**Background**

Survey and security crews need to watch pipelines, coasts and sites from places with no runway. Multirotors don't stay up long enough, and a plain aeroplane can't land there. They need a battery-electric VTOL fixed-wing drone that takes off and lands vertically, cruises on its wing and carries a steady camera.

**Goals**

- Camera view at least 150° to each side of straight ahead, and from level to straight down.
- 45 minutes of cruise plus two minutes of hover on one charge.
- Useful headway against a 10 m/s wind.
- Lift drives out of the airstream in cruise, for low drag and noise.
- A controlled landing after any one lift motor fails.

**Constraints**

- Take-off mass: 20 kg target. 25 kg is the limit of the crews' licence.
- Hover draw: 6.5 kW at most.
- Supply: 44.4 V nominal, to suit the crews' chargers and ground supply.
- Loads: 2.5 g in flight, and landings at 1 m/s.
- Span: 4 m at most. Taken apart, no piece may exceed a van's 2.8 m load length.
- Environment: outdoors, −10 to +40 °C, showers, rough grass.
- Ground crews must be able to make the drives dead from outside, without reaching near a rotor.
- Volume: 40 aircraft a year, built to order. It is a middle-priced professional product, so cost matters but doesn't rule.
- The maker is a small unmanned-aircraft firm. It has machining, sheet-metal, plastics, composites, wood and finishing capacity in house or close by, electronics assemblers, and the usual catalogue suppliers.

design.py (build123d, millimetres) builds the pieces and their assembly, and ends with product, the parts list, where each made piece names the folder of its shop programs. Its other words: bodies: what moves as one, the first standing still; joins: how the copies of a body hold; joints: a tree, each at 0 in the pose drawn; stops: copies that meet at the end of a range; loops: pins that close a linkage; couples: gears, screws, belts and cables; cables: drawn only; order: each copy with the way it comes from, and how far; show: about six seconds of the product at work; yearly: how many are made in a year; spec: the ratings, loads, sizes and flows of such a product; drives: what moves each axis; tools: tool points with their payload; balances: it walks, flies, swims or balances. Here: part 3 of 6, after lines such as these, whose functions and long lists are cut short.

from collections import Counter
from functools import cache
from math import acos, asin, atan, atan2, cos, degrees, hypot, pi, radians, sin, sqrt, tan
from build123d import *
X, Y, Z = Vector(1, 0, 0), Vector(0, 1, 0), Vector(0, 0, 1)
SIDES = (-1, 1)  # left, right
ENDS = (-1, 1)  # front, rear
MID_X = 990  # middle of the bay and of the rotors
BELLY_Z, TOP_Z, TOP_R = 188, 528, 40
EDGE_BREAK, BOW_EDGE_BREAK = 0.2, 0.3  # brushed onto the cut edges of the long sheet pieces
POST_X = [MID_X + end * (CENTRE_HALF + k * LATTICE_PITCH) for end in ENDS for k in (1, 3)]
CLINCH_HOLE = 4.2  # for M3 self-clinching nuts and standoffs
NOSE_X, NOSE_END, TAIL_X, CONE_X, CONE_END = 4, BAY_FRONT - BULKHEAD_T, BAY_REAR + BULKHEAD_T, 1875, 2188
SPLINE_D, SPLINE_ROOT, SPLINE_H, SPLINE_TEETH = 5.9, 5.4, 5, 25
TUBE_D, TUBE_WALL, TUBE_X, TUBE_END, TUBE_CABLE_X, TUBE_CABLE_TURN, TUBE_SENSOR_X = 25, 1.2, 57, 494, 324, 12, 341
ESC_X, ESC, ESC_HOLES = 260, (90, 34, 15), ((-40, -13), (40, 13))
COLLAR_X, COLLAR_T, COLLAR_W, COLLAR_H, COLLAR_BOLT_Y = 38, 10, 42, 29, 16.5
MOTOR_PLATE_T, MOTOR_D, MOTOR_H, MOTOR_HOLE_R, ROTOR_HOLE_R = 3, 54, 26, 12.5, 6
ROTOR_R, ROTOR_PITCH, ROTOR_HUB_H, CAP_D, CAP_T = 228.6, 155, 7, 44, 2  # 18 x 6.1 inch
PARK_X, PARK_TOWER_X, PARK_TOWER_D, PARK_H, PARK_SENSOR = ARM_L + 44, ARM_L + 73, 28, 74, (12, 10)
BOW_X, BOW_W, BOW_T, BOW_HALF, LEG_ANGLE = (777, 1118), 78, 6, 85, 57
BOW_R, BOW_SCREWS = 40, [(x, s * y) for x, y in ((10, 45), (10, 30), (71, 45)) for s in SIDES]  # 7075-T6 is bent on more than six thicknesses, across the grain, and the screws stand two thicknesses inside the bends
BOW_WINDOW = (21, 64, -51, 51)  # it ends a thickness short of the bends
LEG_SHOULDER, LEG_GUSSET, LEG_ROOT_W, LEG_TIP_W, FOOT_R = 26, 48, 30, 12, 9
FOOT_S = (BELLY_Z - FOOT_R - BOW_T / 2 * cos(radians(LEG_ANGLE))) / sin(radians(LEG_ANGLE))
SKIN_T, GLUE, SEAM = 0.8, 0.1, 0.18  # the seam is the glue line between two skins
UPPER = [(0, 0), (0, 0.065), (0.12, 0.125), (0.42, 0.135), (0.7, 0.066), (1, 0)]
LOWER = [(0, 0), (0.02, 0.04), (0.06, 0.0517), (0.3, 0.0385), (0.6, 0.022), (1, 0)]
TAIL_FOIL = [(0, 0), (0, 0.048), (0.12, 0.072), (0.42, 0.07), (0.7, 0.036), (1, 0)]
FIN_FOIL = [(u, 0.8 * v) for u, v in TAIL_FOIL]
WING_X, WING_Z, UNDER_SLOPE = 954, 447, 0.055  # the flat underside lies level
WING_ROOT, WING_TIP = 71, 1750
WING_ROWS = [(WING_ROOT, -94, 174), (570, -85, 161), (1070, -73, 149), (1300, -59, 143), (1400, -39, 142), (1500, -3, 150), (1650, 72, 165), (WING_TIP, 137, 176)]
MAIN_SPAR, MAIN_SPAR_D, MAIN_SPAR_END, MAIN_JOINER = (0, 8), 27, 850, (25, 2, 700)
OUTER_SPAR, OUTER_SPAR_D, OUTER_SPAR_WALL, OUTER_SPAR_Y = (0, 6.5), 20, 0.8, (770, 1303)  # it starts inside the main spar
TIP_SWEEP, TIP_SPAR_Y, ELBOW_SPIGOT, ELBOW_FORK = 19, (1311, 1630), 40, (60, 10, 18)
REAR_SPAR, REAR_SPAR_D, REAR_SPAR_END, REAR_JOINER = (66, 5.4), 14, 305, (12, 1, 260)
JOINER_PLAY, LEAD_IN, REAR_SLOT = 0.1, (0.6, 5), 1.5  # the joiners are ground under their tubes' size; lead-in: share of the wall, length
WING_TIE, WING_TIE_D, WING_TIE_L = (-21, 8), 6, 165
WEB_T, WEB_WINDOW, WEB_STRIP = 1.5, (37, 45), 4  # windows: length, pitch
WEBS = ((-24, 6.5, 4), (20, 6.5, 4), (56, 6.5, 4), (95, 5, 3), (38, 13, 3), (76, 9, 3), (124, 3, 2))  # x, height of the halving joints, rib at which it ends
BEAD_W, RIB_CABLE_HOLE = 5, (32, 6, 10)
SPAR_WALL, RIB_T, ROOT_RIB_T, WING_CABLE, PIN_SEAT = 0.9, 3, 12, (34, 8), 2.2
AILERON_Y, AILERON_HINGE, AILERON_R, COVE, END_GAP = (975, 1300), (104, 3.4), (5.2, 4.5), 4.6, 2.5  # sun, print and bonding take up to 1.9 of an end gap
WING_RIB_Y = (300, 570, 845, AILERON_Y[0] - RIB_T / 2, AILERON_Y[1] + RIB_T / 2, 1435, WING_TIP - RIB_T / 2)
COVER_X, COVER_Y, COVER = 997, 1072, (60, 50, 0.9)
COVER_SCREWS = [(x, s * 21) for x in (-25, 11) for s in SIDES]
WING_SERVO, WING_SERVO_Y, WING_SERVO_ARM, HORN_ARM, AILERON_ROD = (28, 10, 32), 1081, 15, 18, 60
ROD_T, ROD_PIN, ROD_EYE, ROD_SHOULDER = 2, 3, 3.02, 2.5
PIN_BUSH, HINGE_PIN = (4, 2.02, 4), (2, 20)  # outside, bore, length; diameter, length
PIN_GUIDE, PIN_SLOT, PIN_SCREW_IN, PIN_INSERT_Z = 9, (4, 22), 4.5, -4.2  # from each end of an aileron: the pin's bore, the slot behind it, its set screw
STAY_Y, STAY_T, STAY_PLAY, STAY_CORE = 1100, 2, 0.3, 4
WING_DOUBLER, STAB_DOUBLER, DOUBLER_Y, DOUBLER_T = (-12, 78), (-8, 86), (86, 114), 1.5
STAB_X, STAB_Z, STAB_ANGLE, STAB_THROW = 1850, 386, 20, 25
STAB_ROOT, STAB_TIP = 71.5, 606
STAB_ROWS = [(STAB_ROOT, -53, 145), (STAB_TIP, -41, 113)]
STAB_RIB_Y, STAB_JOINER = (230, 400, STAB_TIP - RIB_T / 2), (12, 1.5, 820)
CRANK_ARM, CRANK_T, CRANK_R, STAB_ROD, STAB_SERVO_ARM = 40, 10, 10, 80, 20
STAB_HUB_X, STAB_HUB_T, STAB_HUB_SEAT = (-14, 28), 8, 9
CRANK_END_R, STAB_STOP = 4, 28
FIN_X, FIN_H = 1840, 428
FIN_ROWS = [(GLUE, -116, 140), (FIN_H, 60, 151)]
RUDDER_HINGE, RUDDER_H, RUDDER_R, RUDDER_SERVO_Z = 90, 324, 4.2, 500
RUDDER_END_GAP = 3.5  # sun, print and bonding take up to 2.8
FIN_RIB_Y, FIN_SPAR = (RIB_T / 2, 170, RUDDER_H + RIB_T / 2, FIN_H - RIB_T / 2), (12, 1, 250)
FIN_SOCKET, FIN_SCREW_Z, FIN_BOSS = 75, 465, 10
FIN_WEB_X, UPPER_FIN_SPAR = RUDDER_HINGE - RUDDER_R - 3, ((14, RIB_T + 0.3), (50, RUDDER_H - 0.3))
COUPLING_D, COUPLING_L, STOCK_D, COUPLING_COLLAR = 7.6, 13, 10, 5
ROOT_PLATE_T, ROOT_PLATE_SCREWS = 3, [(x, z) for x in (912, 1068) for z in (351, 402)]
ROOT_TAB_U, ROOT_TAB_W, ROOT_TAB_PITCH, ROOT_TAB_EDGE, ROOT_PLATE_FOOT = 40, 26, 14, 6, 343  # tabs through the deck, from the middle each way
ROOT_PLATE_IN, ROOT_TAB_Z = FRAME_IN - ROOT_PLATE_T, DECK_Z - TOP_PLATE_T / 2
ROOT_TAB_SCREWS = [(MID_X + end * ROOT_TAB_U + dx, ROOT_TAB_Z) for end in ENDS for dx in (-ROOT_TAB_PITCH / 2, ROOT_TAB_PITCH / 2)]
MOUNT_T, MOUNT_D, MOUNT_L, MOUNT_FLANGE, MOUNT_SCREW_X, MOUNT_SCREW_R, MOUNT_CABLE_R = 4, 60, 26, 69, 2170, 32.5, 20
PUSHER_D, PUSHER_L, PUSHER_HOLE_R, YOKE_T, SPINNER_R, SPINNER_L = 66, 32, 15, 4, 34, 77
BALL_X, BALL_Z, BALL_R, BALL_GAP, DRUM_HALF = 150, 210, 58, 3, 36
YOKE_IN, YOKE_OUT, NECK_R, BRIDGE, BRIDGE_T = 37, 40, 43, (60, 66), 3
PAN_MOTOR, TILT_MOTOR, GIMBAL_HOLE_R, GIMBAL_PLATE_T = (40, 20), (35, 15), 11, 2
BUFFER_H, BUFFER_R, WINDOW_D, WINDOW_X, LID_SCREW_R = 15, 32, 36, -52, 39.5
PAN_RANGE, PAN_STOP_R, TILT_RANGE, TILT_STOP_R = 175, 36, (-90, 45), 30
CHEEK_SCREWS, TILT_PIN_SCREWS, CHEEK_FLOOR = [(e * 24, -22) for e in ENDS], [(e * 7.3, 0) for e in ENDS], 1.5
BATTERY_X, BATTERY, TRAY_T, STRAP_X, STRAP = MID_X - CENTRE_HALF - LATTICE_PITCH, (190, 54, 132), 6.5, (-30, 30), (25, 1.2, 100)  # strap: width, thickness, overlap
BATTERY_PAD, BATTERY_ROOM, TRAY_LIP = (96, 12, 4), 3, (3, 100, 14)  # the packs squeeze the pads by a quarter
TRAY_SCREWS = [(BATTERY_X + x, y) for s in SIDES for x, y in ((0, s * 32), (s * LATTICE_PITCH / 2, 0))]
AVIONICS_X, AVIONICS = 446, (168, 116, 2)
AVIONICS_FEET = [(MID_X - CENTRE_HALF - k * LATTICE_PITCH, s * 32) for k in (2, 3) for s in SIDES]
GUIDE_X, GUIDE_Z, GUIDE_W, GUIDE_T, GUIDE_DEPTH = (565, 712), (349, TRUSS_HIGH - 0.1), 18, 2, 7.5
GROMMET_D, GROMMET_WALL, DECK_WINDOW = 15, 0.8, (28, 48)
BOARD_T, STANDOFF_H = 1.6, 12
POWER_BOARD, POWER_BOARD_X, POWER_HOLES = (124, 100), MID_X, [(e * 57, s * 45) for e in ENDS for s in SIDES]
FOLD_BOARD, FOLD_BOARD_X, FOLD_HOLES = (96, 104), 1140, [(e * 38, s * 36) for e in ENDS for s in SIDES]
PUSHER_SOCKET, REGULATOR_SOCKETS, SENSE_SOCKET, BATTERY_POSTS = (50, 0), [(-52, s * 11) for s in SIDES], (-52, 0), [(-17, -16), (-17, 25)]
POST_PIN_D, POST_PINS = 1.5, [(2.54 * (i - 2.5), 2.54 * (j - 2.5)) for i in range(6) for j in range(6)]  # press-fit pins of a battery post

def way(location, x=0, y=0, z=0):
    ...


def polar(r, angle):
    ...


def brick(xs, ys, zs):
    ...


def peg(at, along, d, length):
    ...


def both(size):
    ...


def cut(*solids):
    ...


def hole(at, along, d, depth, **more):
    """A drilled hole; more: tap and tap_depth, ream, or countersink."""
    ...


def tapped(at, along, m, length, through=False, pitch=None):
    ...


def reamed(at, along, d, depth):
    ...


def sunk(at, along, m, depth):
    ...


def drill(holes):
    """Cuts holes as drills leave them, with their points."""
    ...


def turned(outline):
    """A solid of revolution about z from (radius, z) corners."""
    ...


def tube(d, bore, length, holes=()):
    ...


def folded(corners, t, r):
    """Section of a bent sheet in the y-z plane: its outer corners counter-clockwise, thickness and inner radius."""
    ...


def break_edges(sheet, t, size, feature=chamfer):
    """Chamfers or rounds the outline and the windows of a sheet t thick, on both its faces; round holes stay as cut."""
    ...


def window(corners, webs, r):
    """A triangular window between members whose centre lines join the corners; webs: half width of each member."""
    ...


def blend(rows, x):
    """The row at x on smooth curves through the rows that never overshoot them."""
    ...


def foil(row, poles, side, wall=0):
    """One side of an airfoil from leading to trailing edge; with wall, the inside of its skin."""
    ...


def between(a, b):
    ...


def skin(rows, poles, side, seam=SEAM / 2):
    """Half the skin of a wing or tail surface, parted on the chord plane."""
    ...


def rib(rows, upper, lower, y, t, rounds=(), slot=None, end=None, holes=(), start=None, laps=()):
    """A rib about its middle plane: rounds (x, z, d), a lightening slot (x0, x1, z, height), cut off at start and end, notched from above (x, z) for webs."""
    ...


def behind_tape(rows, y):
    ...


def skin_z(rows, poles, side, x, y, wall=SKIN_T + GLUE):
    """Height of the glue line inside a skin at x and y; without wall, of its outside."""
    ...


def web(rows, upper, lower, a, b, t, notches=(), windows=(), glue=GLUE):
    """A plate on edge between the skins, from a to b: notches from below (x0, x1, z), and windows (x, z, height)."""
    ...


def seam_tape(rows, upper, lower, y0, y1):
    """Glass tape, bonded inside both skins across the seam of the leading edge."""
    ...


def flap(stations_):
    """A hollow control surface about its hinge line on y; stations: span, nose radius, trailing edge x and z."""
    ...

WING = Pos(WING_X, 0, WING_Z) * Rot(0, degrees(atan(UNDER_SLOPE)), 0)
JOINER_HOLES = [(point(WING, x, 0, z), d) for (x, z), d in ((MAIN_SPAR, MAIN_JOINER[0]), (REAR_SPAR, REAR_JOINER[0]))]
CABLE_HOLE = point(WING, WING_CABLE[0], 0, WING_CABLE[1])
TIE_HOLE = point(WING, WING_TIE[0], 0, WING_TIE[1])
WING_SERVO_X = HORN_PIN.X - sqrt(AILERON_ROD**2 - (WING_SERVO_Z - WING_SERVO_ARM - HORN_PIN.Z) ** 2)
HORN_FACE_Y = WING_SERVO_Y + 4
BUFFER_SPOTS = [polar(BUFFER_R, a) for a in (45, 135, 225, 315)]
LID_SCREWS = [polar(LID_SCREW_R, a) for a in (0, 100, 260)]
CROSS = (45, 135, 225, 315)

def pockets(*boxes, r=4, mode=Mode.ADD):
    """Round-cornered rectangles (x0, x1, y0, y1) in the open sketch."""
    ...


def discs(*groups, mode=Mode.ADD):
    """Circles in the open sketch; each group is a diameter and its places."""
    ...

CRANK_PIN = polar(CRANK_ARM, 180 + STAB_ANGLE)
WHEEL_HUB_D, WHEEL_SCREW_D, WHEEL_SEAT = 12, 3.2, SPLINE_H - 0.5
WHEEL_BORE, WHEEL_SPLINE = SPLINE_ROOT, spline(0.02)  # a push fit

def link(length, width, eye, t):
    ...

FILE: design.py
def make_rotor_cap():
    with BuildPart() as cap:
        with BuildSketch():
            Circle(CAP_D / 2)
            discs((3.3, [(s * ROTOR_HOLE_R, 0) for s in SIDES]), (4.2, [(0, 0)]), mode=Mode.SUBTRACT)
        extrude(amount=CAP_T)
    return cap.part


def make_controller_saddle():
    """Two rings on the tube, joined by the seats of the upper and lower controller."""
    with BuildPart() as saddle:
        with BuildSketch(Plane.YZ):
            RectangleRounded(ESC[1], COLLAR_H, 1)
            Circle(TUBE_D / 2 + GLUE, mode=Mode.SUBTRACT)
        extrude(amount=ESC[0] / 2, both=True)
        with BuildSketch(Plane.XZ):
            RectangleRounded(ESC[0] - 22, COLLAR_H - 4, 3)
        extrude(amount=ESC[1], both=True, mode=Mode.SUBTRACT)
        with BuildSketch():
            RectangleRounded(ESC[0] - 26, ESC[1] - 12, 4)
        extrude(amount=COLLAR_H, both=True, mode=Mode.SUBTRACT)
        cut(*[peg((x, s * y, s * COLLAR_H / 2), -s * Z, 2.4, 8.5) for x, y in ESC_HOLES for s in SIDES])
    return saddle.part


def make_park_head():
    """Caps the arm's tube; its towers hold the sensors that see the parked blades."""
    tower, socket = PARK_TOWER_X - PARK_X, TUBE_END - PARK_X
    with BuildPart() as head:
        with BuildSketch(Plane.XZ) as side:
            Polygon((0, -16), (12, -27), (tower, -27), (tower, 27), (12, 27), (0, 16), align=None)
        extrude(amount=PARK_TOWER_D / 2 + 0.5, both=True)
        with Locations((tower, 0, 0)):
            Cylinder(PARK_TOWER_D / 2 + 1, PARK_H)
        chamfer([e for g in (0, -1) for e in head.edges().group_by(Axis.Z)[g]], 2)
        with Locations((tower, 0, 0)):
            Cylinder(PARK_TOWER_D / 2 - 0.5, PARK_H - 5, mode=Mode.SUBTRACT)
        with BuildSketch(Plane.XZ):
            Polygon((2, -15.8), (12.6, -25.5), (tower, -25.5), (tower, 25.5), (12.6, 25.5), (2, 15.8), align=None)
        extrude(amount=PARK_TOWER_D / 2 - 1.5, both=True, mode=Mode.SUBTRACT)
        add([peg((0, 0, 0), X, TUBE_D + 3, socket + 2), *[peg((tower, 0, s * PARK_H / 2), -s * Z, PARK_SENSOR[0] + 3, PARK_SENSOR[1] + 1.5) for s in SIDES]])
        cut(peg((0, 0, 0), X, TUBE_D + 2 * GLUE, socket), peg((0, 0, 0), X, 20, tower))
        cut(peg((tower, 0, -PARK_H / 2), Z, 7, PARK_H), *[peg((tower, 0, s * PARK_H / 2), -s * Z, PARK_SENSOR[0] + 2 * GLUE, PARK_SENSOR[1]) for s in SIDES])
    return head.part


# ---- Landing gear

LEGS = [Pos(0, s * BOW_HALF, 0) * Rot(-s * LEG_ANGLE, 0, 0) for s in SIDES]  # each leg's upper face


def make_landing_bow(edge_break=BOW_EDGE_BREAK):
    """Frame under the belly with a spring leg bent down at each side; x = 0 is its front edge."""
    tip = polar(FOOT_S + 2, -LEG_ANGLE)
    with BuildPart() as bow:
        extrude(folded([(BOW_HALF + tip[0], tip[1]), (BOW_HALF, 0), (-BOW_HALF, 0), (-BOW_HALF - tip[0], tip[1])], BOW_T, BOW_R), BOW_W, dir=X)
        for s, leg in zip(SIDES, LEGS):
            waste = [(BOW_W + 1, LEG_SHOULDER), (BOW_W, LEG_SHOULDER), (LEG_ROOT_W, LEG_GUSSET), (LEG_TIP_W, FOOT_S - 14), (LEG_TIP_W, FOOT_S + 5), (BOW_W + 1, FOOT_S + 5)]
            face = Face(Wire.make_polygon([(x, s * y, 1) for x, y in waste]))
            face = face.fillet_2d(20, [v for v in face.vertices() if abs(v.X - LEG_ROOT_W) < 0.01])
            cut(leg * Solid.extrude(face, -Z * (BOW_T + 2)))
        with BuildSketch():
            pockets(BOW_WINDOW)
            discs((4.5, BOW_SCREWS))
        extrude(amount=-BOW_T, mode=Mode.SUBTRACT)
        break_edges(bow, BOW_T, edge_break)
    return bow.part


def make_foot():
    """About its ball; the leg enters from +z."""
    with BuildPart() as foot:
        Sphere(FOOT_R)
        with BuildSketch():
            RectangleRounded(LEG_TIP_W + 3.4, BOW_T + 3.4, 3)
        extrude(amount=13)
        cut(brick(both(LEG_TIP_W + 2 * GLUE), both(BOW_T + 2 * GLUE), (-2, 20)))
    return foot.part


# ---- Wing

def root_plate_holes(s):
    """s = -1 on the left. The inner face is y = 0."""
    main, main_d = JOINER_HOLES[0]
    return ([reamed((main.X, 0, main.Z), s * Y, main_d, ROOT_PLATE_T)] + [tapped((x, 0, z), s * Y, 4, ROOT_PLATE_T, True) for x, z in ROOT_PLATE_SCREWS]
            + [sunk((x, s * ROOT_PLATE_T, z), -s * Y, 3, ROOT_PLATE_T) for x, z in ROOT_TAB_SCREWS])


def root_plate(s):
    """Truss from the joiners down to the top plate, on which its countersunk screws place it. The main joiner alone places the wing lengthwise: the rear one lies in a slot."""
    (main, _), (rear, rear_d) = JOINER_HOLES
    front, back = [(MID_X + end * ROOT_TAB_U, ROOT_PLATE_FOOT + 4) for end in ENDS]
    with BuildPart() as plate:
        with BuildSketch(Plane.XZ) as outline:
            Polygon((902, ROOT_PLATE_FOOT), (1078, ROOT_PLATE_FOOT), (1078, 412), (rear.X + 10, rear.Z + 14), (main.X + 12, main.Z + 21), (main.X - 22, main.Z + 21), (902, 412), align=None)
            fillet(outline.vertices(), 6)
            pockets(*[(x - ROOT_TAB_W / 2, x + ROOT_TAB_W / 2, ROOT_TAB_Z - ROOT_TAB_EDGE, z + 3) for x, z in (front, back)], r=3)
            fillet([v for v in outline.vertices() if abs(v.Y - ROOT_PLATE_FOOT) < 0.01 and abs(v.X - MID_X) < ROOT_TAB_U + ROOT_TAB_W], 1)
            discs((GROMMET_D, [(CABLE_HOLE.X, CABLE_HOLE.Z)]), (WING_TIE_D + 1, [(TIE_HOLE.X, TIE_HOLE.Z)]), mode=Mode.SUBTRACT)
            with Locations((rear.X, rear.Z)):
                SlotCenterToCenter(REAR_SLOT, rear_d + JOINER_PLAY, mode=Mode.SUBTRACT)
            add([window(c, (3, 3, 3), 4) for c in ([(918, 347), front, (954, 438)], [front, back, (954, 438)], [(954, 438), (1022, 438), back], [back, (1062, 347), (1022, 438)],
                                                   [(914, 352), (954, 438), (914, 412)], [(1066, 352), (1066, 412), (1022, 438)])], mode=Mode.SUBTRACT)
        extrude(amount=ROOT_PLATE_T, dir=s * Y)
        drill(root_plate_holes(s))
    return plate.part


def make_left_root_plate():
    return root_plate(-1)


def make_right_root_plate():
    return root_plate(1)


WING_SCREW_Y = WING_ROOT + ROOT_RIB_T / 2
PLUMB = way(WING.inverse(), 0, 0, 1)  # the aircraft's z in the wing's frame
TIE_DRILLING = [tapped((0, -WING_TIE_D / 2, WING_TIE_L / 2 + s * WING_SCREW_Y), Y, 3, WING_TIE_D, True) for s in SIDES]
WING_SCREW_DROP = round(WING_TIE[1] - skin_z(WING_ROWS, LOWER, -1, WING_TIE[0], WING_SCREW_Y, 0) + 0.05, 1)
WING_SCREW_HEAD = Vector(WING_TIE[0], 0, WING_TIE[1]) - PLUMB * WING_SCREW_DROP
ROOT_RIB_DRILLING = [hole((WING_TIE[0], -ROOT_RIB_T / 2, WING_TIE[1]), Y, WING_TIE_D + 0.5, ROOT_RIB_T + 4), hole(WING_SCREW_HEAD + PLUMB, PLUMB, 3.2, 36)]


def lead_in(size):
    """Taper at a joiner's free end, from that end."""
    d, wall, length = size
    return [(d / 2 - LEAD_IN[0] * wall, length), (d / 2, length - LEAD_IN[1])]


def joiner(size):
    d, wall, length = size
    with BuildPart() as part:
        add(turned([(d / 2 - wall, 0), (d / 2 - wall, length), *lead_in(size), (d / 2, 0)]))
        add(peg((0, 0, 0), Z, d - JOINER_PLAY, length), mode=Mode.INTERSECT)
    return part.part


def make_main_joiner():
    return joiner(MAIN_JOINER)


def make_rear_joiner():
    """Sets the incidence. It is short, and enters the right wing last, when the main joiner guides it."""
    return joiner(REAR_JOINER)


TIE_LEAD_IN = 1


def make_wing_tie():
    """Holds the wings on their joiners. It lies loosely in its holes and takes no bending."""
    with BuildPart() as tie:
        Cylinder(WING_TIE_D / 2, WING_TIE_L, align=(Align.CENTER, Align.CENTER, Align.MIN))
        chamfer(tie.edges().group_by(Axis.Z)[-1], TIE_LEAD_IN)
        drill(TIE_DRILLING)
    return tie.part


def make_main_spar():
    """Both wings' spars, and the left wing's joiners, are bonded in one jig that holds the main and rear bores 66 apart within 0.05."""
    return tube(MAIN_SPAR_D, MAIN_SPAR_D - 2 * SPAR_WALL, MAIN_SPAR_END - WING_ROOT)


def make_rear_spar():
    return tube(REAR_SPAR_D, REAR_SPAR_D - 2 * SPAR_WALL, REAR_SPAR_END - WING_ROOT)


def make_outer_spar():
    return tube(OUTER_SPAR_D, OUTER_SPAR_D - 2 * OUTER_SPAR_WALL, OUTER_SPAR_Y[1] - OUTER_SPAR_Y[0])

def make_spar_sleeve():
    """Bonded between the main spar, about z, and the outer spar, which lies lower."""
    with BuildPart() as sleeve:
        with BuildSketch():
            Circle(MAIN_SPAR_D / 2 - SPAR_WALL - GLUE)
            discs((OUTER_SPAR_D + 2 * GLUE, [(OUTER_SPAR[1] - MAIN_SPAR[1], 0)]), mode=Mode.SUBTRACT)
        extrude(amount=MAIN_SPAR_END - OUTER_SPAR_Y[0])
    return sleeve.part


def on_tip_spar(y):
    return OUTER_SPAR[0] + (y - OUTER_SPAR_Y[1]) * tan(radians(TIP_SWEEP)), y


TIP_SPAR = [on_tip_spar(y) for y in TIP_SPAR_Y]


def make_spar_elbow():
    """Its spigot is bonded in the end of the outer spar, y = 0; its fork holds the swept tip spar."""
    (length, width, height), d = ELBOW_FORK, OUTER_SPAR_D - 2 * OUTER_SPAR_WALL - 2 * GLUE
    swept, throat = Rot(0, 0, -TIP_SWEEP), (TIP_SPAR_Y[0] - OUTER_SPAR_Y[1]) / cos(radians(TIP_SWEEP)) - GLUE
    with BuildPart() as elbow:
        with BuildSketch():
            Polygon((-width / 2, 2), (width / 2, 2), (width / 2, 20), (width / 2 - 2, length), (2 - width / 2, length), (-width / 2, 20), align=None, rotation=-TIP_SWEEP)
        extrude(amount=height / 2, both=True)
        add([peg((0, 1, 0), -Y, d, ELBOW_SPIGOT + 1), peg((0, GLUE, 0), Y, OUTER_SPAR_D, 5)])
        cut(peg((0, -4, 0), -Y, d - 5, ELBOW_SPIGOT), swept * brick(both(RIB_T + 2 * GLUE), (throat, length + 1), both(30)))
    return elbow.part


def make_tip_spar():
    return web(WING_ROWS, UPPER, LOWER, *TIP_SPAR, RIB_T, glue=2 * GLUE)


WEB_START = WING_ROOT + ROOT_RIB_T + GLUE
WEB_LINES = [((x, WEB_START), (x, WING_RIB_Y[last] - RIB_T / 2 - GLUE)) for x, _, last in WEBS]


def make_wing_web(k):
    """Bonded to both skins; halved into the ribs, and cut away over the servo's frame. With the spar's bead the webs leave the upper skin no panel that buckles at 2.5 g in the sun."""
    (x, lap, last), (a, b) = WEBS[k], WEB_LINES[k]
    gaps = [(y - RIB_T / 2 - GLUE, y + RIB_T / 2 + GLUE, lap) for y in WING_RIB_Y[:last]]
    if COVER_GAP[0] < x < COVER_GAP[1] and b[1] > COVER_Y:
        gaps.append((COVER_Y - 34, COVER_Y + 34, 3.5))
    windows, ends = [], [a[1], *[y for gap in gaps for y in gap[:2]], b[1]]
    for y0, y1 in zip(ends[::2], ends[1::2]):
        top, bottom = (skin_z(WING_ROWS, poles, side, x, y1) for poles, side in ((UPPER, 1), (LOWER, -1)))
        count, height = int((y1 - y0 - 10) / WEB_WINDOW[1]), round(top - bottom - 2 * WEB_STRIP)
        windows += [(round((y0 + y1) / 2 - a[1] + (j - (count - 1) / 2) * WEB_WINDOW[1]), round(top + bottom) / 2, height) for j in range(count) if height > 6]
    return web(WING_ROWS, UPPER, LOWER, a, b, WEB_T, [(y0 - a[1], y1 - a[1], z) for y0, y1, z in gaps], windows)


BAY_ENDS = [WEB_START, *[y + e * (RIB_T / 2 + GLUE) for y in WING_RIB_Y[:5] for e in ENDS]]
BEAD_BAYS = [(max(a, MAIN_SPAR_END + GLUE) if b > MAIN_SPAR_END else a, b) for a, b in zip(BAY_ENDS[::2], BAY_ENDS[1::2])]
BEAD_LINES = [((MAIN_SPAR[0], a), (MAIN_SPAR[0], b)) for a, b in BEAD_BAYS]


def make_spar_bead(k):
    """Filled epoxy, laid on the spar from rib to rib as the wing is closed: it bonds the upper skin where that is pressed hardest."""
    a, b = BEAD_BAYS[k]
    z, d = (MAIN_SPAR[1], MAIN_SPAR_D) if b < MAIN_SPAR_END else (OUTER_SPAR[1], OUTER_SPAR_D)
    with BuildPart() as bead:
        add(web(WING_ROWS, UPPER, LOWER, *BEAD_LINES[k], BEAD_W, [(-1, b - a + 1, z)]))
        cut(peg((-1, 0, z), X, d, b - a + 2))
    return bead.part


@cache
def make_right_wing_tape():
    return seam_tape(WING_ROWS, UPPER, LOWER, WEB_START + 1, TIP_SPAR_Y[1])


def make_left_wing_tape():
    return mirrored(make_right_wing_tape())


AILERON_GAP = (AILERON_HINGE[0] - COVE, 200, *AILERON_Y)
COVER_GAP = (COVER_X - WING_X - COVER[0] / 2, COVER_X - WING_X + COVER[0] / 2 + 1, COVER_Y - COVER[1] / 2 - 0.4, COVER_Y + COVER[1] / 2 + 0.4)
WING_SCREW_HOLE = (round(WING_SCREW_HEAD.X), WING_SCREW_Y, 4.5)  # x, y, diameter


@cache
def wing_skin(side):
    with BuildPart() as part:
        add(skin(WING_ROWS, UPPER if side > 0 else LOWER, side, SEAM if side > 0 else 0))
        with BuildSketch():
            pockets(AILERON_GAP, *([COVER_GAP] if side < 0 else []), r=1.6)
            if side < 0:
                discs((WING_SCREW_HOLE[2], [WING_SCREW_HOLE[:2]]))
        extrude(amount=40, both=True, mode=Mode.SUBTRACT)
    return part.part


def mirrored(shape, about=Plane.XZ):
    with BuildPart() as part:
        mirror(shape, about)
    return part.part


def make_right_upper_skin():
    return wing_skin(1)


def make_right_lower_skin():
    return wing_skin(-1)


def make_left_upper_skin():
    return mirrored(wing_skin(1))


def make_left_lower_skin():
    return mirrored(wing_skin(-1))


def spar_holes(y):
    inner = (*MAIN_SPAR, MAIN_SPAR_D) if y < MAIN_SPAR_END else (*OUTER_SPAR, OUTER_SPAR_D)
    return [(x, z, d + 2 * GLUE) for x, z, d in (inner, *[(*REAR_SPAR, REAR_SPAR_D)] * (y < REAR_SPAR_END))]


def make_wing_root_rib():
    return rib(WING_ROWS, UPPER, LOWER, WING_SCREW_Y, ROOT_RIB_T, [*spar_holes(WING_SCREW_Y), (*WING_CABLE, 18), (88, 5, 14), (108, 4, 11)], (-76, -33, 5, 14), holes=ROOT_RIB_DRILLING)


def make_wing_rib(k):
    """Beyond the outer spar a rib stands behind the tip spar; the last closes the tip."""
    y = WING_RIB_Y[k]
    if y > OUTER_SPAR_Y[1]:
        behind = on_tip_spar(y + RIB_T / 2)[0] + RIB_T / 2 / cos(radians(TIP_SWEEP)) + GLUE
        return rib(WING_ROWS, UPPER, LOWER, y, RIB_T, start=round(behind, 1) if y < TIP_SPAR_Y[1] else None)
    rounds = [*spar_holes(y), RIB_CABLE_HOLE] + [(*AILERON_HINGE, PIN_BUSH[0] + 2 * GLUE)] * (k in (3, 4))
    return rib(WING_ROWS, UPPER, LOWER, y, RIB_T, rounds, start=behind_tape(WING_ROWS, y), laps=[(x, z) for x, z, last in WEBS if k < last])


AILERON_WEB_X = AILERON_HINGE[0] - AILERON_R[0] - 2 - RIB_T / 2


def make_aileron_web():
    """Closes the wing ahead of the aileron."""
    x, half = AILERON_WEB_X + RIB_T / 2, (AILERON_Y[1] - AILERON_Y[0]) / 2 - GLUE
    heights = []
    for y, poles, side in [(y, UPPER, 1) for y in AILERON_Y] + [(y, LOWER, -1) for y in AILERON_Y[::-1]]:
        curve = foil(blend(WING_ROWS, y), poles, side, SKIN_T + 2 * GLUE)
        heights.append((half if y > AILERON_Y[0] else -half, round(min((curve.position_at(k / 400) for k in range(240, 400)), key=lambda p: abs(p.X - x)).Z, 1)))
    with BuildPart() as web:
        with BuildSketch(Plane.YZ):
            Polygon(*heights[::-1], align=None)
        extrude(amount=RIB_T / 2, both=True)
    return web.part


AILERON_STATIONS = [(y, r, round(blend(WING_ROWS, y)[2]) - AILERON_HINGE[0], -AILERON_HINGE[1]) for y, r in zip((AILERON_Y[0] + END_GAP, AILERON_Y[1] - END_GAP), AILERON_R)]
HORN_Y = HORN_FACE_Y - 2


AILERON_ENDS = [(y + e * END_GAP, e) for y, e in zip(AILERON_Y, (1, -1))]  # span, and the way inward


@cache
def make_right_aileron():
    """Each hinge pin is slid out into its rib's bush through a slot in the underside and held by a set screw, so the aileron comes off a finished wing. The stay runs in the groove of its nose."""
    with BuildPart() as aileron:
        add(flap(AILERON_STATIONS))
        cut(peg((1, HORN_Y, 1), -Z, 4.2, 9))
        for y, e in AILERON_ENDS:
            cut(peg((0, y, 0), e * Y, PIN_SEAT, PIN_GUIDE + 1), peg((0, y + e * PIN_SCREW_IN, -0.5), -Z, 3, 8))
            cut(brick(both(PIN_SLOT[0]), (y + e * PIN_GUIDE, y + e * (PIN_GUIDE + PIN_SLOT[1])), (-8, PIN_SEAT / 2 + 0.4)))
        cut(brick((-8, -0.5), [STAY_Y + dy for dy in both(STAY_T + STAY_PLAY)], both(16)).cut(peg((0, STAY_Y - 5, 0), Y, STAY_CORE, 10)))
    return aileron.part


def make_aileron_stay():
    """Bonded to the aileron's web, about the hinge line: it holds the aileron endwise beside its horn, and both ends are free to grow."""
    back = AILERON_WEB_X + RIB_T / 2 + GLUE - AILERON_HINGE[0]
    with BuildPart() as stay:
        add([brick((back, back + 1.2), both(14), both(5)), brick((back, -STAY_CORE / 2 - 0.5), both(STAY_T), both(3))])
    return stay.part


def make_left_aileron():
    return mirrored(make_right_aileron())


def make_aileron_horn():
    """Pad, locating peg and blade, about the aileron's hinge line."""
    _, r, x, z = blend(AILERON_STATIONS, HORN_Y)
    under = lambda u: -r - GLUE + u * (z - 0.4 + r) / x
    with BuildPart() as horn:
        with BuildSketch(Plane.XZ):
            Polygon((-1.5, under(-1.5)), (-1.5, under(0) - 1.4), (17, under(17) - 1.4), (17, under(17)), align=None)
        extrude(amount=9, both=True)
        with BuildSketch(Plane.XZ):
            Polygon((-1, under(0) - 1), (-3.4, -HORN_ARM), (3, -HORN_ARM - 1.7), (15, under(15) - 1), align=None)
            discs((7, [(0, -HORN_ARM)]))
        extrude(amount=2, both=True)
        add(peg((1, 0, 0.5), -Z, 4, r + 1))
        cut(peg((0, -2, -HORN_ARM), Y, 3, 4))
    return horn.part


def make_aileron_rod():
    return link(AILERON_ROD, 7, ROD_EYE, ROD_T)


SERVO_BAY_X = WING_SERVO_X - COVER_X


@cache
def make_right_servo_cover():
    """Flush in the lower skin; the servo lies in its cradle."""
    xs, top = (SERVO_BAY_X + 7 - WING_SERVO[0], SERVO_BAY_X + 7), WING_SERVO_Y - COVER_Y
    with BuildPart() as cover:
        with BuildSketch():
            RectangleRounded(*COVER[:2], 3)
            discs((2.4, COVER_SCREWS), mode=Mode.SUBTRACT)
            pockets((SERVO_BAY_X - 11, SERVO_BAY_X + 11, top + 0.4, top + 4.8), r=1, mode=Mode.SUBTRACT)
        extrude(amount=COVER[2])
        add([brick((x + e * GLUE, x + e * 1.4), (top - 22, top - 2), (0.5, 6)) for e, x in zip(ENDS, xs)])
    return cover.part


def make_left_servo_cover():
    return mirrored(make_right_servo_cover())


def make_servo_frame():
    """Bonded inside the lower skin, round the cover's opening."""
    with BuildPart() as frame:
        with BuildSketch():
            pockets((-35, 15, -31, 31))
            pockets((-22.5, 8.5, -24, 24), (-24, 12, -16.5, 16.5), r=1, mode=Mode.SUBTRACT)
        extrude(amount=2.6)
        add([peg((x, y, 0), Z, 4.8, 6.5) for x, y in COVER_SCREWS])
        cut(*[peg((x, y, 0), Z, 1.8, 7) for x, y in COVER_SCREWS], brick((-22.5, 8.5), both(48), (-1, 8)))
    return frame.part


def doubler(rows, poles, xs):
    """Thin plate under a surface's root."""
    row = blend(rows, DOUBLER_Y[0])
    half = (DOUBLER_Y[1] - DOUBLER_Y[0]) / 2
    curve = foil((0, *row[1:]), poles, -1)
    with BuildPart() as plate:
        extrude(Face(between(curve.translate(-Z * GLUE), curve.translate(-Z * (GLUE + DOUBLER_T)))), half, both=True)
        add(brick(xs, both(100), both(100)), mode=Mode.INTERSECT)
    return plate.part


def make_wing_doubler():
    return doubler(WING_ROWS, LOWER, WING_DOUBLER)


# ---- Tailplane, fin and rudder

STAB_BOLT_Y = STAB_ROOT + RIB_T + GLUE + STAB_HUB_T / 2
STAB_JOINER_DRILLING = ([tapped((0, STAB_JOINER[0] / 2, STAB_JOINER[2] / 2 + s * STAB_BOLT_Y), -Y, 3, STAB_JOINER[0], True) for s in SIDES]
                        + [hole((*polar(STAB_JOINER[0] / 2, STAB_ANGLE), STAB_JOINER[2] / 2), (*polar(-1, STAB_ANGLE), 0), 3.1, 4)])
STAB_HUB_DRILLING = [reamed((0, -STAB_HUB_T / 2, 0), Y, STAB_JOINER[0] + JOINER_PLAY, STAB_HUB_T), hole((17, -STAB_HUB_T / 2, 0), Y, 12, STAB_HUB_T + 5), hole((0, 0, -STAB_HUB_SEAT), Z, 3.1, 2 * STAB_HUB_SEAT + 4)]
STAB_BOLT_HOLE = (0, STAB_BOLT_Y, 6.5)


@cache
def make_tailplane_skin_a():
    """Upper skin on the right, lower skin on the left."""
    with BuildPart() as part:
        add(skin(STAB_ROWS, TAIL_FOIL, 1))
        cut(peg((*STAB_BOLT_HOLE[:2], -1), Z, STAB_BOLT_HOLE[2], 20))
    return part.part


def make_tailplane_skin_b():
    return mirrored(make_tailplane_skin_a(), Plane.XY)


def make_tailplane_root_rib():
    return rib(STAB_ROWS, TAIL_FOIL, TAIL_FOIL, STAB_ROOT + RIB_T / 2, RIB_T, [(0, 0, STAB_JOINER[0] + 0.2)])


def make_tailplane_hub():
    """Bonded to both skins and the root rib. The bolt's head bears on its flat and draws the joiner against its bore, so the half has no backlash."""
    with BuildPart() as hub:
        add(rib(STAB_ROWS, TAIL_FOIL, TAIL_FOIL, STAB_BOLT_Y, STAB_HUB_T, start=STAB_HUB_X[0], end=STAB_HUB_X[1]))
        cut(brick(both(8), both(20), (-20, -STAB_HUB_SEAT)))
        drill(STAB_HUB_DRILLING)
    return hub.part


def make_tailplane_rib(k):
    inner = STAB_RIB_Y[k] < STAB_JOINER[2] / 2
    return rib(STAB_ROWS, TAIL_FOIL, TAIL_FOIL, STAB_RIB_Y[k], RIB_T, [(0, 0, STAB_JOINER[0] + 0.2)] * inner, (14, 60, 0, 7) if inner else None, start=behind_tape(STAB_ROWS, STAB_RIB_Y[k]) if inner else None)


def make_tailplane_tape():
    return seam_tape(STAB_ROWS, TAIL_FOIL, TAIL_FOIL, STAB_ROOT + RIB_T + 1, STAB_TIP - RIB_T - 1)


def make_tailplane_doubler():
    return doubler(STAB_ROWS, TAIL_FOIL, STAB_DOUBLER)


def make_tailplane_joiner():
    d, wall, length = STAB_JOINER
    taper = lead_in(STAB_JOINER)
    with BuildPart() as part:
        add(turned([(d / 2 - wall, 0), (d / 2 - wall, length), *taper, *[(r, length - z) for r, z in taper[::-1]]]))
        drill(STAB_JOINER_DRILLING)
    return part.part


CRANK_BORE, CRANK_PIN_HOLE = STAB_JOINER[0] + 0.05, tapped((*CRANK_PIN, CRANK_T / 2), -Z, 2, 4.5)
CRANK_DRILLING = [tapped((CRANK_R, 0, 0), -X, 3, 5, True)]


def make_tailplane_crank():
    """About the joiner on z; a screw in the flat passes one wall of the joiner and bears on the other."""
    with BuildPart() as crank:
        with BuildSketch():
            discs((2 * CRANK_R + 2, [(0, 0)]), (2 * CRANK_END_R, [CRANK_PIN]))
            make_hull()
            with Locations((CRANK_R + 5, 0)):
                Rectangle(10, 20, mode=Mode.SUBTRACT)
            discs((CRANK_BORE, [(0, 0)]), mode=Mode.SUBTRACT)
        extrude(amount=CRANK_T / 2, both=True)
        drill([*CRANK_DRILLING, CRANK_PIN_HOLE])
    return crank.part


def make_tailplane_rod():
    return link(STAB_ROD, 7, ROD_EYE, ROD_T)


RUDDER_GAP = (RUDDER_HINGE - RUDDER_R + 1, 200, -10, RUDDER_H)


@cache
def make_left_fin_skin():
    with BuildPart() as part:
        add(skin(FIN_ROWS, FIN_FOIL, 1))
        with BuildSketch():
            pockets(RUDDER_GAP, r=1.6)
        extrude(amount=40, both=True, mode=Mode.SUBTRACT)
    return part.part


def make_right_fin_skin():
    return mirrored(make_left_fin_skin(), Plane.XY)


def make_fin_rib(k):
    holes = [(0, 0, FIN_SPAR[0] + 2 * GLUE)] if k < 2 else [(RUDDER_HINGE, 0, PIN_SEAT)] if k == 2 else []
    y, ((x0, y0), (x1, y1)) = FIN_RIB_Y[k], UPPER_FIN_SPAR
    ends = (FIN_WEB_X - RIB_T / 2 - GLUE, round(x0 + (x1 - x0) * (y - RIB_T / 2 - y0) / (y1 - y0) - RIB_T / 2 - GLUE, 1), None, None)
    return rib(FIN_ROWS, FIN_FOIL, FIN_FOIL, y, RIB_T, holes, end=ends[k], start=behind_tape(FIN_ROWS, y) if k in (1, 2) else None)


FIN_WEB = ((FIN_WEB_X, GLUE), (FIN_WEB_X, RUDDER_H - GLUE))


def make_fin_web():
    """Closes the fin ahead of the rudder."""
    return web(FIN_ROWS, FIN_FOIL, FIN_FOIL, *FIN_WEB, RIB_T, glue=2 * GLUE)


def make_upper_fin_spar():
    """From the root rib, past the end of the tube, to the rib of the rudder's pin."""
    return web(FIN_ROWS, FIN_FOIL, FIN_FOIL, *UPPER_FIN_SPAR, RIB_T, glue=2 * GLUE)


def make_fin_tape():
    return seam_tape(FIN_ROWS, FIN_FOIL, FIN_FOIL, RIB_T + 1, FIN_H - RIB_T - 1)


FIN_SPAR_DRILLING = [tapped((0, FIN_SPAR[0] / 2, FIN_SCREW_Z - TOP_Z + FIN_SOCKET), -Y, 3, FIN_SPAR[0], True)]


def make_fin_spar():
    d, wall, length = FIN_SPAR
    return tube(d, d - 2 * wall, length, FIN_SPAR_DRILLING)


def make_rudder():
    """Its stock goes down through the tail cone and holds the coupling."""
    foot = RUDDER_SERVO_Z + SPLINE_H - WHEEL_SEAT + COUPLING_COLLAR - TOP_Z
    with BuildPart() as rudder:
        add(flap([(y, RUDDER_R, round(blend(FIN_ROWS, y)[2]) - RUDDER_HINGE, 0) for y in (2, RUDDER_H - RUDDER_END_GAP)]))
        add([peg((0, foot, 0), Y, STOCK_D, -foot - 0.5), peg((0, -1, 0), Y, 2 * RUDDER_R - 0.4, 4)])
        cut(peg((0, foot, 0), Y, COUPLING_D + 2 * GLUE, COUPLING_L - COUPLING_COLLAR + 0.5))
        cut(*[peg((0, RUDDER_H - RUDDER_END_GAP, 0), -Y, d, depth) for d, depth in ((PIN_BUSH[0] + 2 * GLUE, PIN_BUSH[2]), (2.6, HINGE_PIN[1] - RIB_T))])
    return rudder.part


COUPLING_OUTLINE = [(STOCK_D / 2, 0), (STOCK_D / 2, COUPLING_COLLAR), (COUPLING_D / 2, COUPLING_COLLAR), (COUPLING_D / 2, COUPLING_L)]
COUPLING_DRILLING = [tapped((0, STOCK_D / 2, COUPLING_COLLAR / 2), -Y, 2.5, (STOCK_D - SPLINE_ROOT) / 2, True)]


def make_rudder_coupling():
    """A push fit on the servo's 25-tooth spline, locked by a set screw."""
    with BuildPart() as coupling:
        add(turned([(WHEEL_SCREW_D / 2, 0), *COUPLING_OUTLINE, (WHEEL_SCREW_D / 2, COUPLING_L)]))
        with BuildSketch():
            Polygon(*WHEEL_SPLINE, align=None)
        extrude(amount=WHEEL_SEAT, mode=Mode.SUBTRACT)
        drill(COUPLING_DRILLING)
    return coupling.part


# ---- Pusher

MOUNT_DRILLING = ([tapped((*polar(MOUNT_D / 2, a), MOUNT_SCREW_X - CONE_END - MOUNT_T), (*polar(-1, a), 0), 3, 3, True) for a in (0, 90, 180, 270)]
                  + [hole((*polar(PUSHER_HOLE_R, a), 0), -Z, 4.3, MOUNT_T + 2) for a in CROSS] + [hole((0, -MOUNT_CABLE_R, 0), -Z, 9, MOUNT_T + 4)])
MOUNT_OUTLINE = [(MOUNT_D / 2 - 0.6, -MOUNT_T - MOUNT_L), (MOUNT_D / 2, -MOUNT_T - MOUNT_L + 0.6), (MOUNT_D / 2, -MOUNT_T), (MOUNT_FLANGE / 2, -MOUNT_T), (MOUNT_FLANGE / 2, 0)]
MOUNT_BORE, MOUNT_EYE = MOUNT_D - 6, 12


def make_pusher_mount():
    """Cup in the end of the tail cone; the motor stands on z = 0."""
    with BuildPart() as mount:
        add(turned([*MOUNT_OUTLINE, (MOUNT_EYE / 2, 0), (MOUNT_EYE / 2, -MOUNT_T), (MOUNT_BORE / 2, -MOUNT_T), (MOUNT_BORE / 2, -MOUNT_T - MOUNT_L)]))
        drill(MOUNT_DRILLING)
    return mount.part


SPINNER_SEAT, YOKE_POST = 48, 44


def make_spinner():
    def ogive(r, length):
        return Solid.revolve(Face(Wire([Edge.make_line((0, 0, 0), (r, 0, 0)), Edge.make_bezier((r, 0, 0), (r, 0, 0.45 * length), (0.55 * r, 0, 0.8 * length), (4, 0, length)),
                                        Edge.make_line((4, 0, length), (0, 0, length)), Edge.make_line((0, 0, length), (0, 0, 0))])), 360, Axis.Z).rotate(Axis.Z, 90)
    with BuildPart() as spinner:
        add(ogive(SPINNER_R, SPINNER_L - 3))
        cut(ogive(SPINNER_R - 1.5, SPINNER_L - 7).cut(brick(both(80), both(80), (YOKE_POST, 90))))
        cut(peg((0, 0, YOKE_POST - 1), Z, 3.3, 10), peg((0, 0, SPINNER_SEAT), Z, 6, 40), *[brick((s * 14, s * 40), both(19), (-1, YOKE_POST - 1)) for s in SIDES])
    return spinner.part


# ---- Camera turret, about the middle of the ball

TILT_FACE = YOKE_IN - TILT_MOTOR[1]
GIMBAL_SPOTS = [polar(GIMBAL_HOLE_R, a) for a in (0, 180)]
CAMERA_SCREWS = [(-26, 0), (20, 0)]
LID_IN, CAMERA_HALF = -DRUM_HALF + 4, 19


def zone(r, y0, y1):
    """The part of a ball between two planes across y."""
    return Solid.make_sphere(r, Plane((0, 0, 0), x_dir=-Z, z_dir=Y), degrees(asin(y0 / r)), degrees(asin(y1 / r)))


def make_gimbal_plate():
    with BuildPart() as plate:
        with BuildSketch():
            Circle(BUFFER_R + 8)
            discs((4.4, BUFFER_SPOTS), (2.8, GIMBAL_SPOTS), (GROMMET_D, [(0, 0)]), (3, [(PAN_STOP_R, 0)]), mode=Mode.SUBTRACT)
        extrude(amount=GIMBAL_PLATE_T)
    return plate.part


def make_camera_yoke():
    """The lug on its bridge meets the plate's stud at both ends of the pan; a screw in its right arm stops the tilt."""
    cheek_r = sqrt(BALL_R**2 - YOKE_OUT**2)
    with BuildPart() as yoke:
        add(peg((0, 0, 42), Z, 2 * NECK_R, BRIDGE[1] - 42))
        cut(peg((0, 0, 40), Z, 2 * NECK_R - 4, BRIDGE[1] - BRIDGE_T - 40), zone(BALL_R + 1.5, -YOKE_IN, YOKE_IN))
        for s in SIDES:
            add([peg((0, s * YOKE_IN, 0), s * Y, 2 * cheek_r, YOKE_OUT - YOKE_IN), brick(both(30), (s * YOKE_IN, s * YOKE_OUT), (30, BRIDGE[1] - 1)),
                 brick(both(20), (s * YOKE_IN, s * (NECK_R - 1.5)), (42, BRIDGE[1] - 1))])
        cut(peg((0, 0, 50), Z, 9, 20), peg((0, -50, 0), Y, 8 + 2 * GLUE, 100), brick(both(6), (YOKE_IN - 1, YOKE_OUT + 1), (20, 38)), brick(both(6), (YOKE_IN - 1, YOKE_IN + 2), (36, BRIDGE[0])))
        add(brick((-PAN_STOP_R - 5, 5 - PAN_STOP_R), both(2 * round(PAN_STOP_R * sin(radians(PAN_RANGE)) - 1.5, 1)), (BRIDGE[1] - 1, BRIDGE[1] + 10)))
        cut(peg((0, YOKE_IN, -TILT_STOP_R), Y, 2.4, 4), *[peg((x, -50, z), Y, 3, 100) for x, z in CHEEK_SCREWS], *[peg((x, -YOKE_IN, z), -Y, 3, 4) for x, z in TILT_PIN_SCREWS])
        drill([sunk((x, y, BRIDGE[1] - BRIDGE_T), Z, 2.5, BRIDGE_T) for x, y in GIMBAL_SPOTS] + [sunk((x, YOKE_OUT, z), -Y, 2.5, 3) for x, z in GIMBAL_SPOTS])
    return yoke.part


def make_yoke_cheek():
    """About the tilt axis on z, y up."""
    with BuildPart() as cheek:
        Sphere(BALL_R)
        cut(Solid.make_sphere(BALL_R - 1.6).cut(*[peg((x, y, 0), Z, 7, BALL_R) for x, y in CHEEK_SCREWS]))
        split(bisect_by=Plane.XY.offset(YOKE_OUT))
        cut(*[peg((x, y, YOKE_OUT + rise), Z, d, 20) for x, y in CHEEK_SCREWS for d, rise in ((2.4, 0), (4.4, CHEEK_FLOOR))])
    return cheek.part


def make_camera_shell():
    """Drum that tilts between the cheeks: recess for its motor and groove for the stop screw on the right, open on the left."""
    room = zone(BALL_R - 1.5, LID_IN, DRUM_HALF - 2)
    for solid in (peg((0, TILT_FACE - 2.5, 0), Y, TILT_MOTOR[0] + 6, 30), peg((WINDOW_X + 4, 0, 0), -X, WINDOW_D + 5, 20), *[peg((x * 1.12, LID_IN, z * 1.12), Y, 16, 8) for x, z in LID_SCREWS]):
        room = room.cut(solid)
    with BuildPart() as shell:
        add(zone(BALL_R, -DRUM_HALF, DRUM_HALF))
        cut(room)
        cut(peg((0, -50, 0), Y, 88.4, 50 + LID_IN), peg((0, TILT_FACE, 0), Y, TILT_MOTOR[0] + 3, 30), peg((0, 0, 0), Y, 8, 30))
        cut(peg((WINDOW_X + 2, 0, 0), -X, WINDOW_D + 2 * GLUE, 20), peg((0, 0, 0), -X, WINDOW_D - 4, 60), *[peg((x, LID_IN, z), Y, 1.8, 9) for x, z in LID_SCREWS])
        play = degrees(0.35 / TILT_STOP_R)
        for width, start, depth, mode in ((6, DRUM_HALF - 1, 6.2, Mode.ADD), (3.6, DRUM_HALF, 6, Mode.SUBTRACT)):
            with BuildSketch(Plane.XZ.offset(-start)):
                SlotArc(Edge.make_circle(TILT_STOP_R, start_angle=TILT_RANGE[0] + 270 + play, end_angle=TILT_RANGE[1] + 270 - play), width)
            extrude(amount=depth, mode=mode)
        drill([sunk((x, TILT_FACE - 2.5, z), Y, 2.5, 2.5) for x, z in GIMBAL_SPOTS])
    return shell.part


def make_camera_lid():
    """Closes the drum, holds its 688 bearing and carries the camera."""
    with BuildPart() as lid:
        add(peg((0, -DRUM_HALF, 0), Y, 88, 4))
        cut(peg((0, -DRUM_HALF + 1.6, 0), Y, 70, 4))
        add([peg((0, -DRUM_HALF, 0), Y, 22, 8), *[peg((x, -DRUM_HALF, z), Y, 10, DRUM_HALF - CAMERA_HALF) for x, z in CAMERA_SCREWS]])
        cut(peg((0, -DRUM_HALF, 0), Y, 16 + 3 * GLUE, 5), peg((0, -DRUM_HALF, 0), Y, 13, 9), *[peg((x, -DRUM_HALF, z), Y, d, depth) for x, z in LID_SCREWS for d, depth in ((2.4, 5), (4.8, 2))],
            *[peg((x, -DRUM_HALF, z), Y, d, depth) for x, z in CAMERA_SCREWS for d, depth in ((3.3, 20), (6.4, 13))])
    return lid.part


TILT_PIN_D, TILT_PIN_L, TILT_PIN_LEAD_IN, TILT_PIN_BORE, TILT_PIN_FLANGE = 7.98, 9, 0.4, 5, (20, 1)  # f7 in the 688 bearing
TILT_PIN_OUTLINE = [(TILT_PIN_D / 2 - TILT_PIN_LEAD_IN, -TILT_PIN_L), (TILT_PIN_D / 2, TILT_PIN_LEAD_IN - TILT_PIN_L), (TILT_PIN_D / 2, 0), (TILT_PIN_FLANGE[0] / 2, 0), (TILT_PIN_FLANGE[0] / 2, TILT_PIN_FLANGE[1])]
TILT_PIN_DRILLING = [hole((x, y, 1), -Z, 2.3, 3) for x, y in TILT_PIN_SCREWS]


def make_tilt_pin():
    """Slides into its bearing by hand, greased, and is held by its flange's screws. The tilt motor alone places the drum sideways; this bearing floats."""
    with BuildPart() as pin:
        add(turned([(TILT_PIN_BORE / 2, TILT_PIN_OUTLINE[0][1]), *TILT_PIN_OUTLINE, (TILT_PIN_BORE / 2, 1)]))
        drill(TILT_PIN_DRILLING)
    return pin.part


# ---- Trays and boards

def make_battery_tray():
    half = BATTERY[0] / 2
    with BuildPart() as tray:
        with BuildSketch():
            RectangleRounded(BATTERY[0] + 2 * (BATTERY_ROOM + TRAY_LIP[0]), 2 * BATTERY[1], 3)
            pockets(*[(a, b, c, d) for a, b in ((-half + 6, -65), (-56, -8), (8, 56), (65, half - 6)) for c, d in ((-50, -36), (-28, 28), (36, 50))], r=3, mode=Mode.SUBTRACT)
        extrude(amount=TRAY_T)
        add([brick((e * (half + BATTERY_ROOM), e * (half + BATTERY_ROOM + TRAY_LIP[0])), both(TRAY_LIP[1]), (1, TRAY_T + TRAY_LIP[2])) for e in ENDS])
        cut(*[brick((x - STRAP[0] / 2 - 1, x + STRAP[0] / 2 + 1), both(200), (-1, 2)) for x in STRAP_X])
        cut(*[peg((x - BATTERY_X, y, 0), Z, 2.4, TRAY_T - 1) for x, y in TRAY_SCREWS], peg((POST_X[0] - BATTERY_X, 0, 0), Z, 9, TRAY_T))
    return tray.part


def make_battery_pad():
    with BuildPart() as pad:
        with BuildSketch():
            RectangleRounded(*BATTERY_PAD[:2], 2)
        extrude(amount=BATTERY_PAD[2])
    return pad.part


def make_cable_guide():
    """Bridge from the frame's side, y = 0, to the longeron; it keeps the harness out of the packs' way."""
    with BuildPart() as guide:
        add(brick(both(GUIDE_W), (-GUIDE_DEPTH, -GLUE), GUIDE_Z))
        cut(brick(both(GUIDE_W), (GUIDE_T - GUIDE_DEPTH, 0), (GUIDE_Z[0] + 8, GUIDE_Z[1] - 4)))
    return guide.part


def make_avionics_tray():
    with BuildPart() as tray:
        with BuildSketch():
            RectangleRounded(*AVIONICS[:2], 8)
            discs((4.4, [(x - AVIONICS_X, y) for x, y in AVIONICS_FEET]), mode=Mode.SUBTRACT)
            pockets((-30, 55, -8, 8), *[(-25, 43, s * 17, s * 47) for s in SIDES], mode=Mode.SUBTRACT)
        extrude(amount=AVIONICS[2])
    return tray.part


def board(size, holes, pins=()):
    with BuildPart() as part:
        with BuildSketch():
            RectangleRounded(*size, 3)
            discs((3.2, holes), (POST_PIN_D, pins), mode=Mode.SUBTRACT)
        extrude(amount=BOARD_T)
    return part.part


def make_power_board():
    return board(POWER_BOARD, POWER_HOLES, [(x + u, y + v) for x, y in BATTERY_POSTS for u, v in POST_PINS])


def make_fold_controller():
    return board(FOLD_BOARD, FOLD_HOLES)


# ---- Bought parts

HEADS = {"ISO4762": {2: (3.8, 2), 3: (5.5, 3), 4: (7, 4)}, "ISO7380": {2.5: (4.7, 1.4), 3: (5.7, 1.65), 4: (7.6, 2.2), 5: (9.5, 2.75)}, "TAPPING": {2.2: (4.2, 1.83), 2.9: (5.5, 2.41)}}

@cache
def make_screw(size):
    """From its name, such as ISO7380 M3x8; the shank points to -z."""
    kind, numbers = size.split()
    d, length = map(float, numbers.lstrip("M").split("x"))
    shank = [(0, -length), (0.1 * d, -length), (d / 2, 0.8 * d - length)] if kind == "TAPPING" else [(0, -length), (0.39 * d, -length), (d / 2, 0.11 * d - length)]
    if kind == "ISO10642":
        top, head = 0, [(d / 2, -0.62 * d), (1.12 * d, 0)]
    else:
        across, top = HEADS[kind][d]
        crown = {"ISO4762": [(1, 0.9), (0.9, 1)], "ISO7380": [(1, 0.15), (0.9, 0.4), (0.45, 1)], "TAPPING": [(1, 0.55), (0.65, 1)]}[kind]
        head = [(d / 2, 0), (across / 2, 0), *[(u * across / 2, v * top) for u, v in crown]]
    with BuildPart() as screw:
        add(turned([*shank, *head, (0, top)]))
        with BuildSketch(Plane.XY.offset(top)):
            RegularPolygon(0.37 * d, 6)
        extrude(amount=-0.33 * d, mode=Mode.SUBTRACT)
    return screw.part


@cache
def make_lock_nut(d):
    across, height = {3: (5.5, 4), 4: (7, 5), 5: (8, 6.2)}[d]
    with BuildPart() as nut:
        with BuildSketch():
            RegularPolygon(across / 2, 6, major_radius=False)
        extrude(amount=0.6 * height)
        add(peg((0, 0, 0), Z, across - 0.3, height))
        cut(peg((0, 0, 0), Z, d, height))
    return nut.part


@cache
def make_thin_nut(d, height):
    with BuildPart() as nut:
        with BuildSketch():
            RegularPolygon(4, 6, major_radius=False)
            Circle(d / 2, mode=Mode.SUBTRACT)
        extrude(amount=height)
    return nut.part


def make_clinch_nut():  # M3
    return turned([(1.5, -0.9), (CLINCH_HOLE / 2, -0.9), (CLINCH_HOLE / 2, 0), (3.15, 0), (3.15, 1.5), (1.5, 1.5)])


def make_shoulder_screw(d, shoulder, m, thread):
    with BuildPart() as screw:
        add(turned([(0, -thread), (m / 2, -thread), (m / 2, 0), (d / 2, 0), (d / 2, shoulder), (0.9 * d, shoulder), (0.9 * d, shoulder + 0.8 * d), (0, shoulder + 0.8 * d)]))
        with BuildSketch(Plane.XY.offset(shoulder + 0.8 * d)):
            RegularPolygon(0.29 * d, 6)
        extrude(amount=-0.4 * d, mode=Mode.SUBTRACT)
    return screw.part


def make_dowel(d, length):
    return turned([(0, 0), (0.4 * d, 0), (d / 2, 0.1 * d), (d / 2, length - 0.1 * d), (0.4 * d, length), (0, length)])


def make_set_screw(d, length):
    return turned([(0, -length), (0.38 * d, -length), (d / 2, 0.12 * d - length), (d / 2, 0), (0.26 * d, 0), (0.26 * d, -1.1), (0, -1.1)])


def make_stud(d, length):  # self-clinching
    return turned([(0, 0), (d / 2, 0), (d / 2, length - 0.12 * d), (0.38 * d, length), (0, length)])
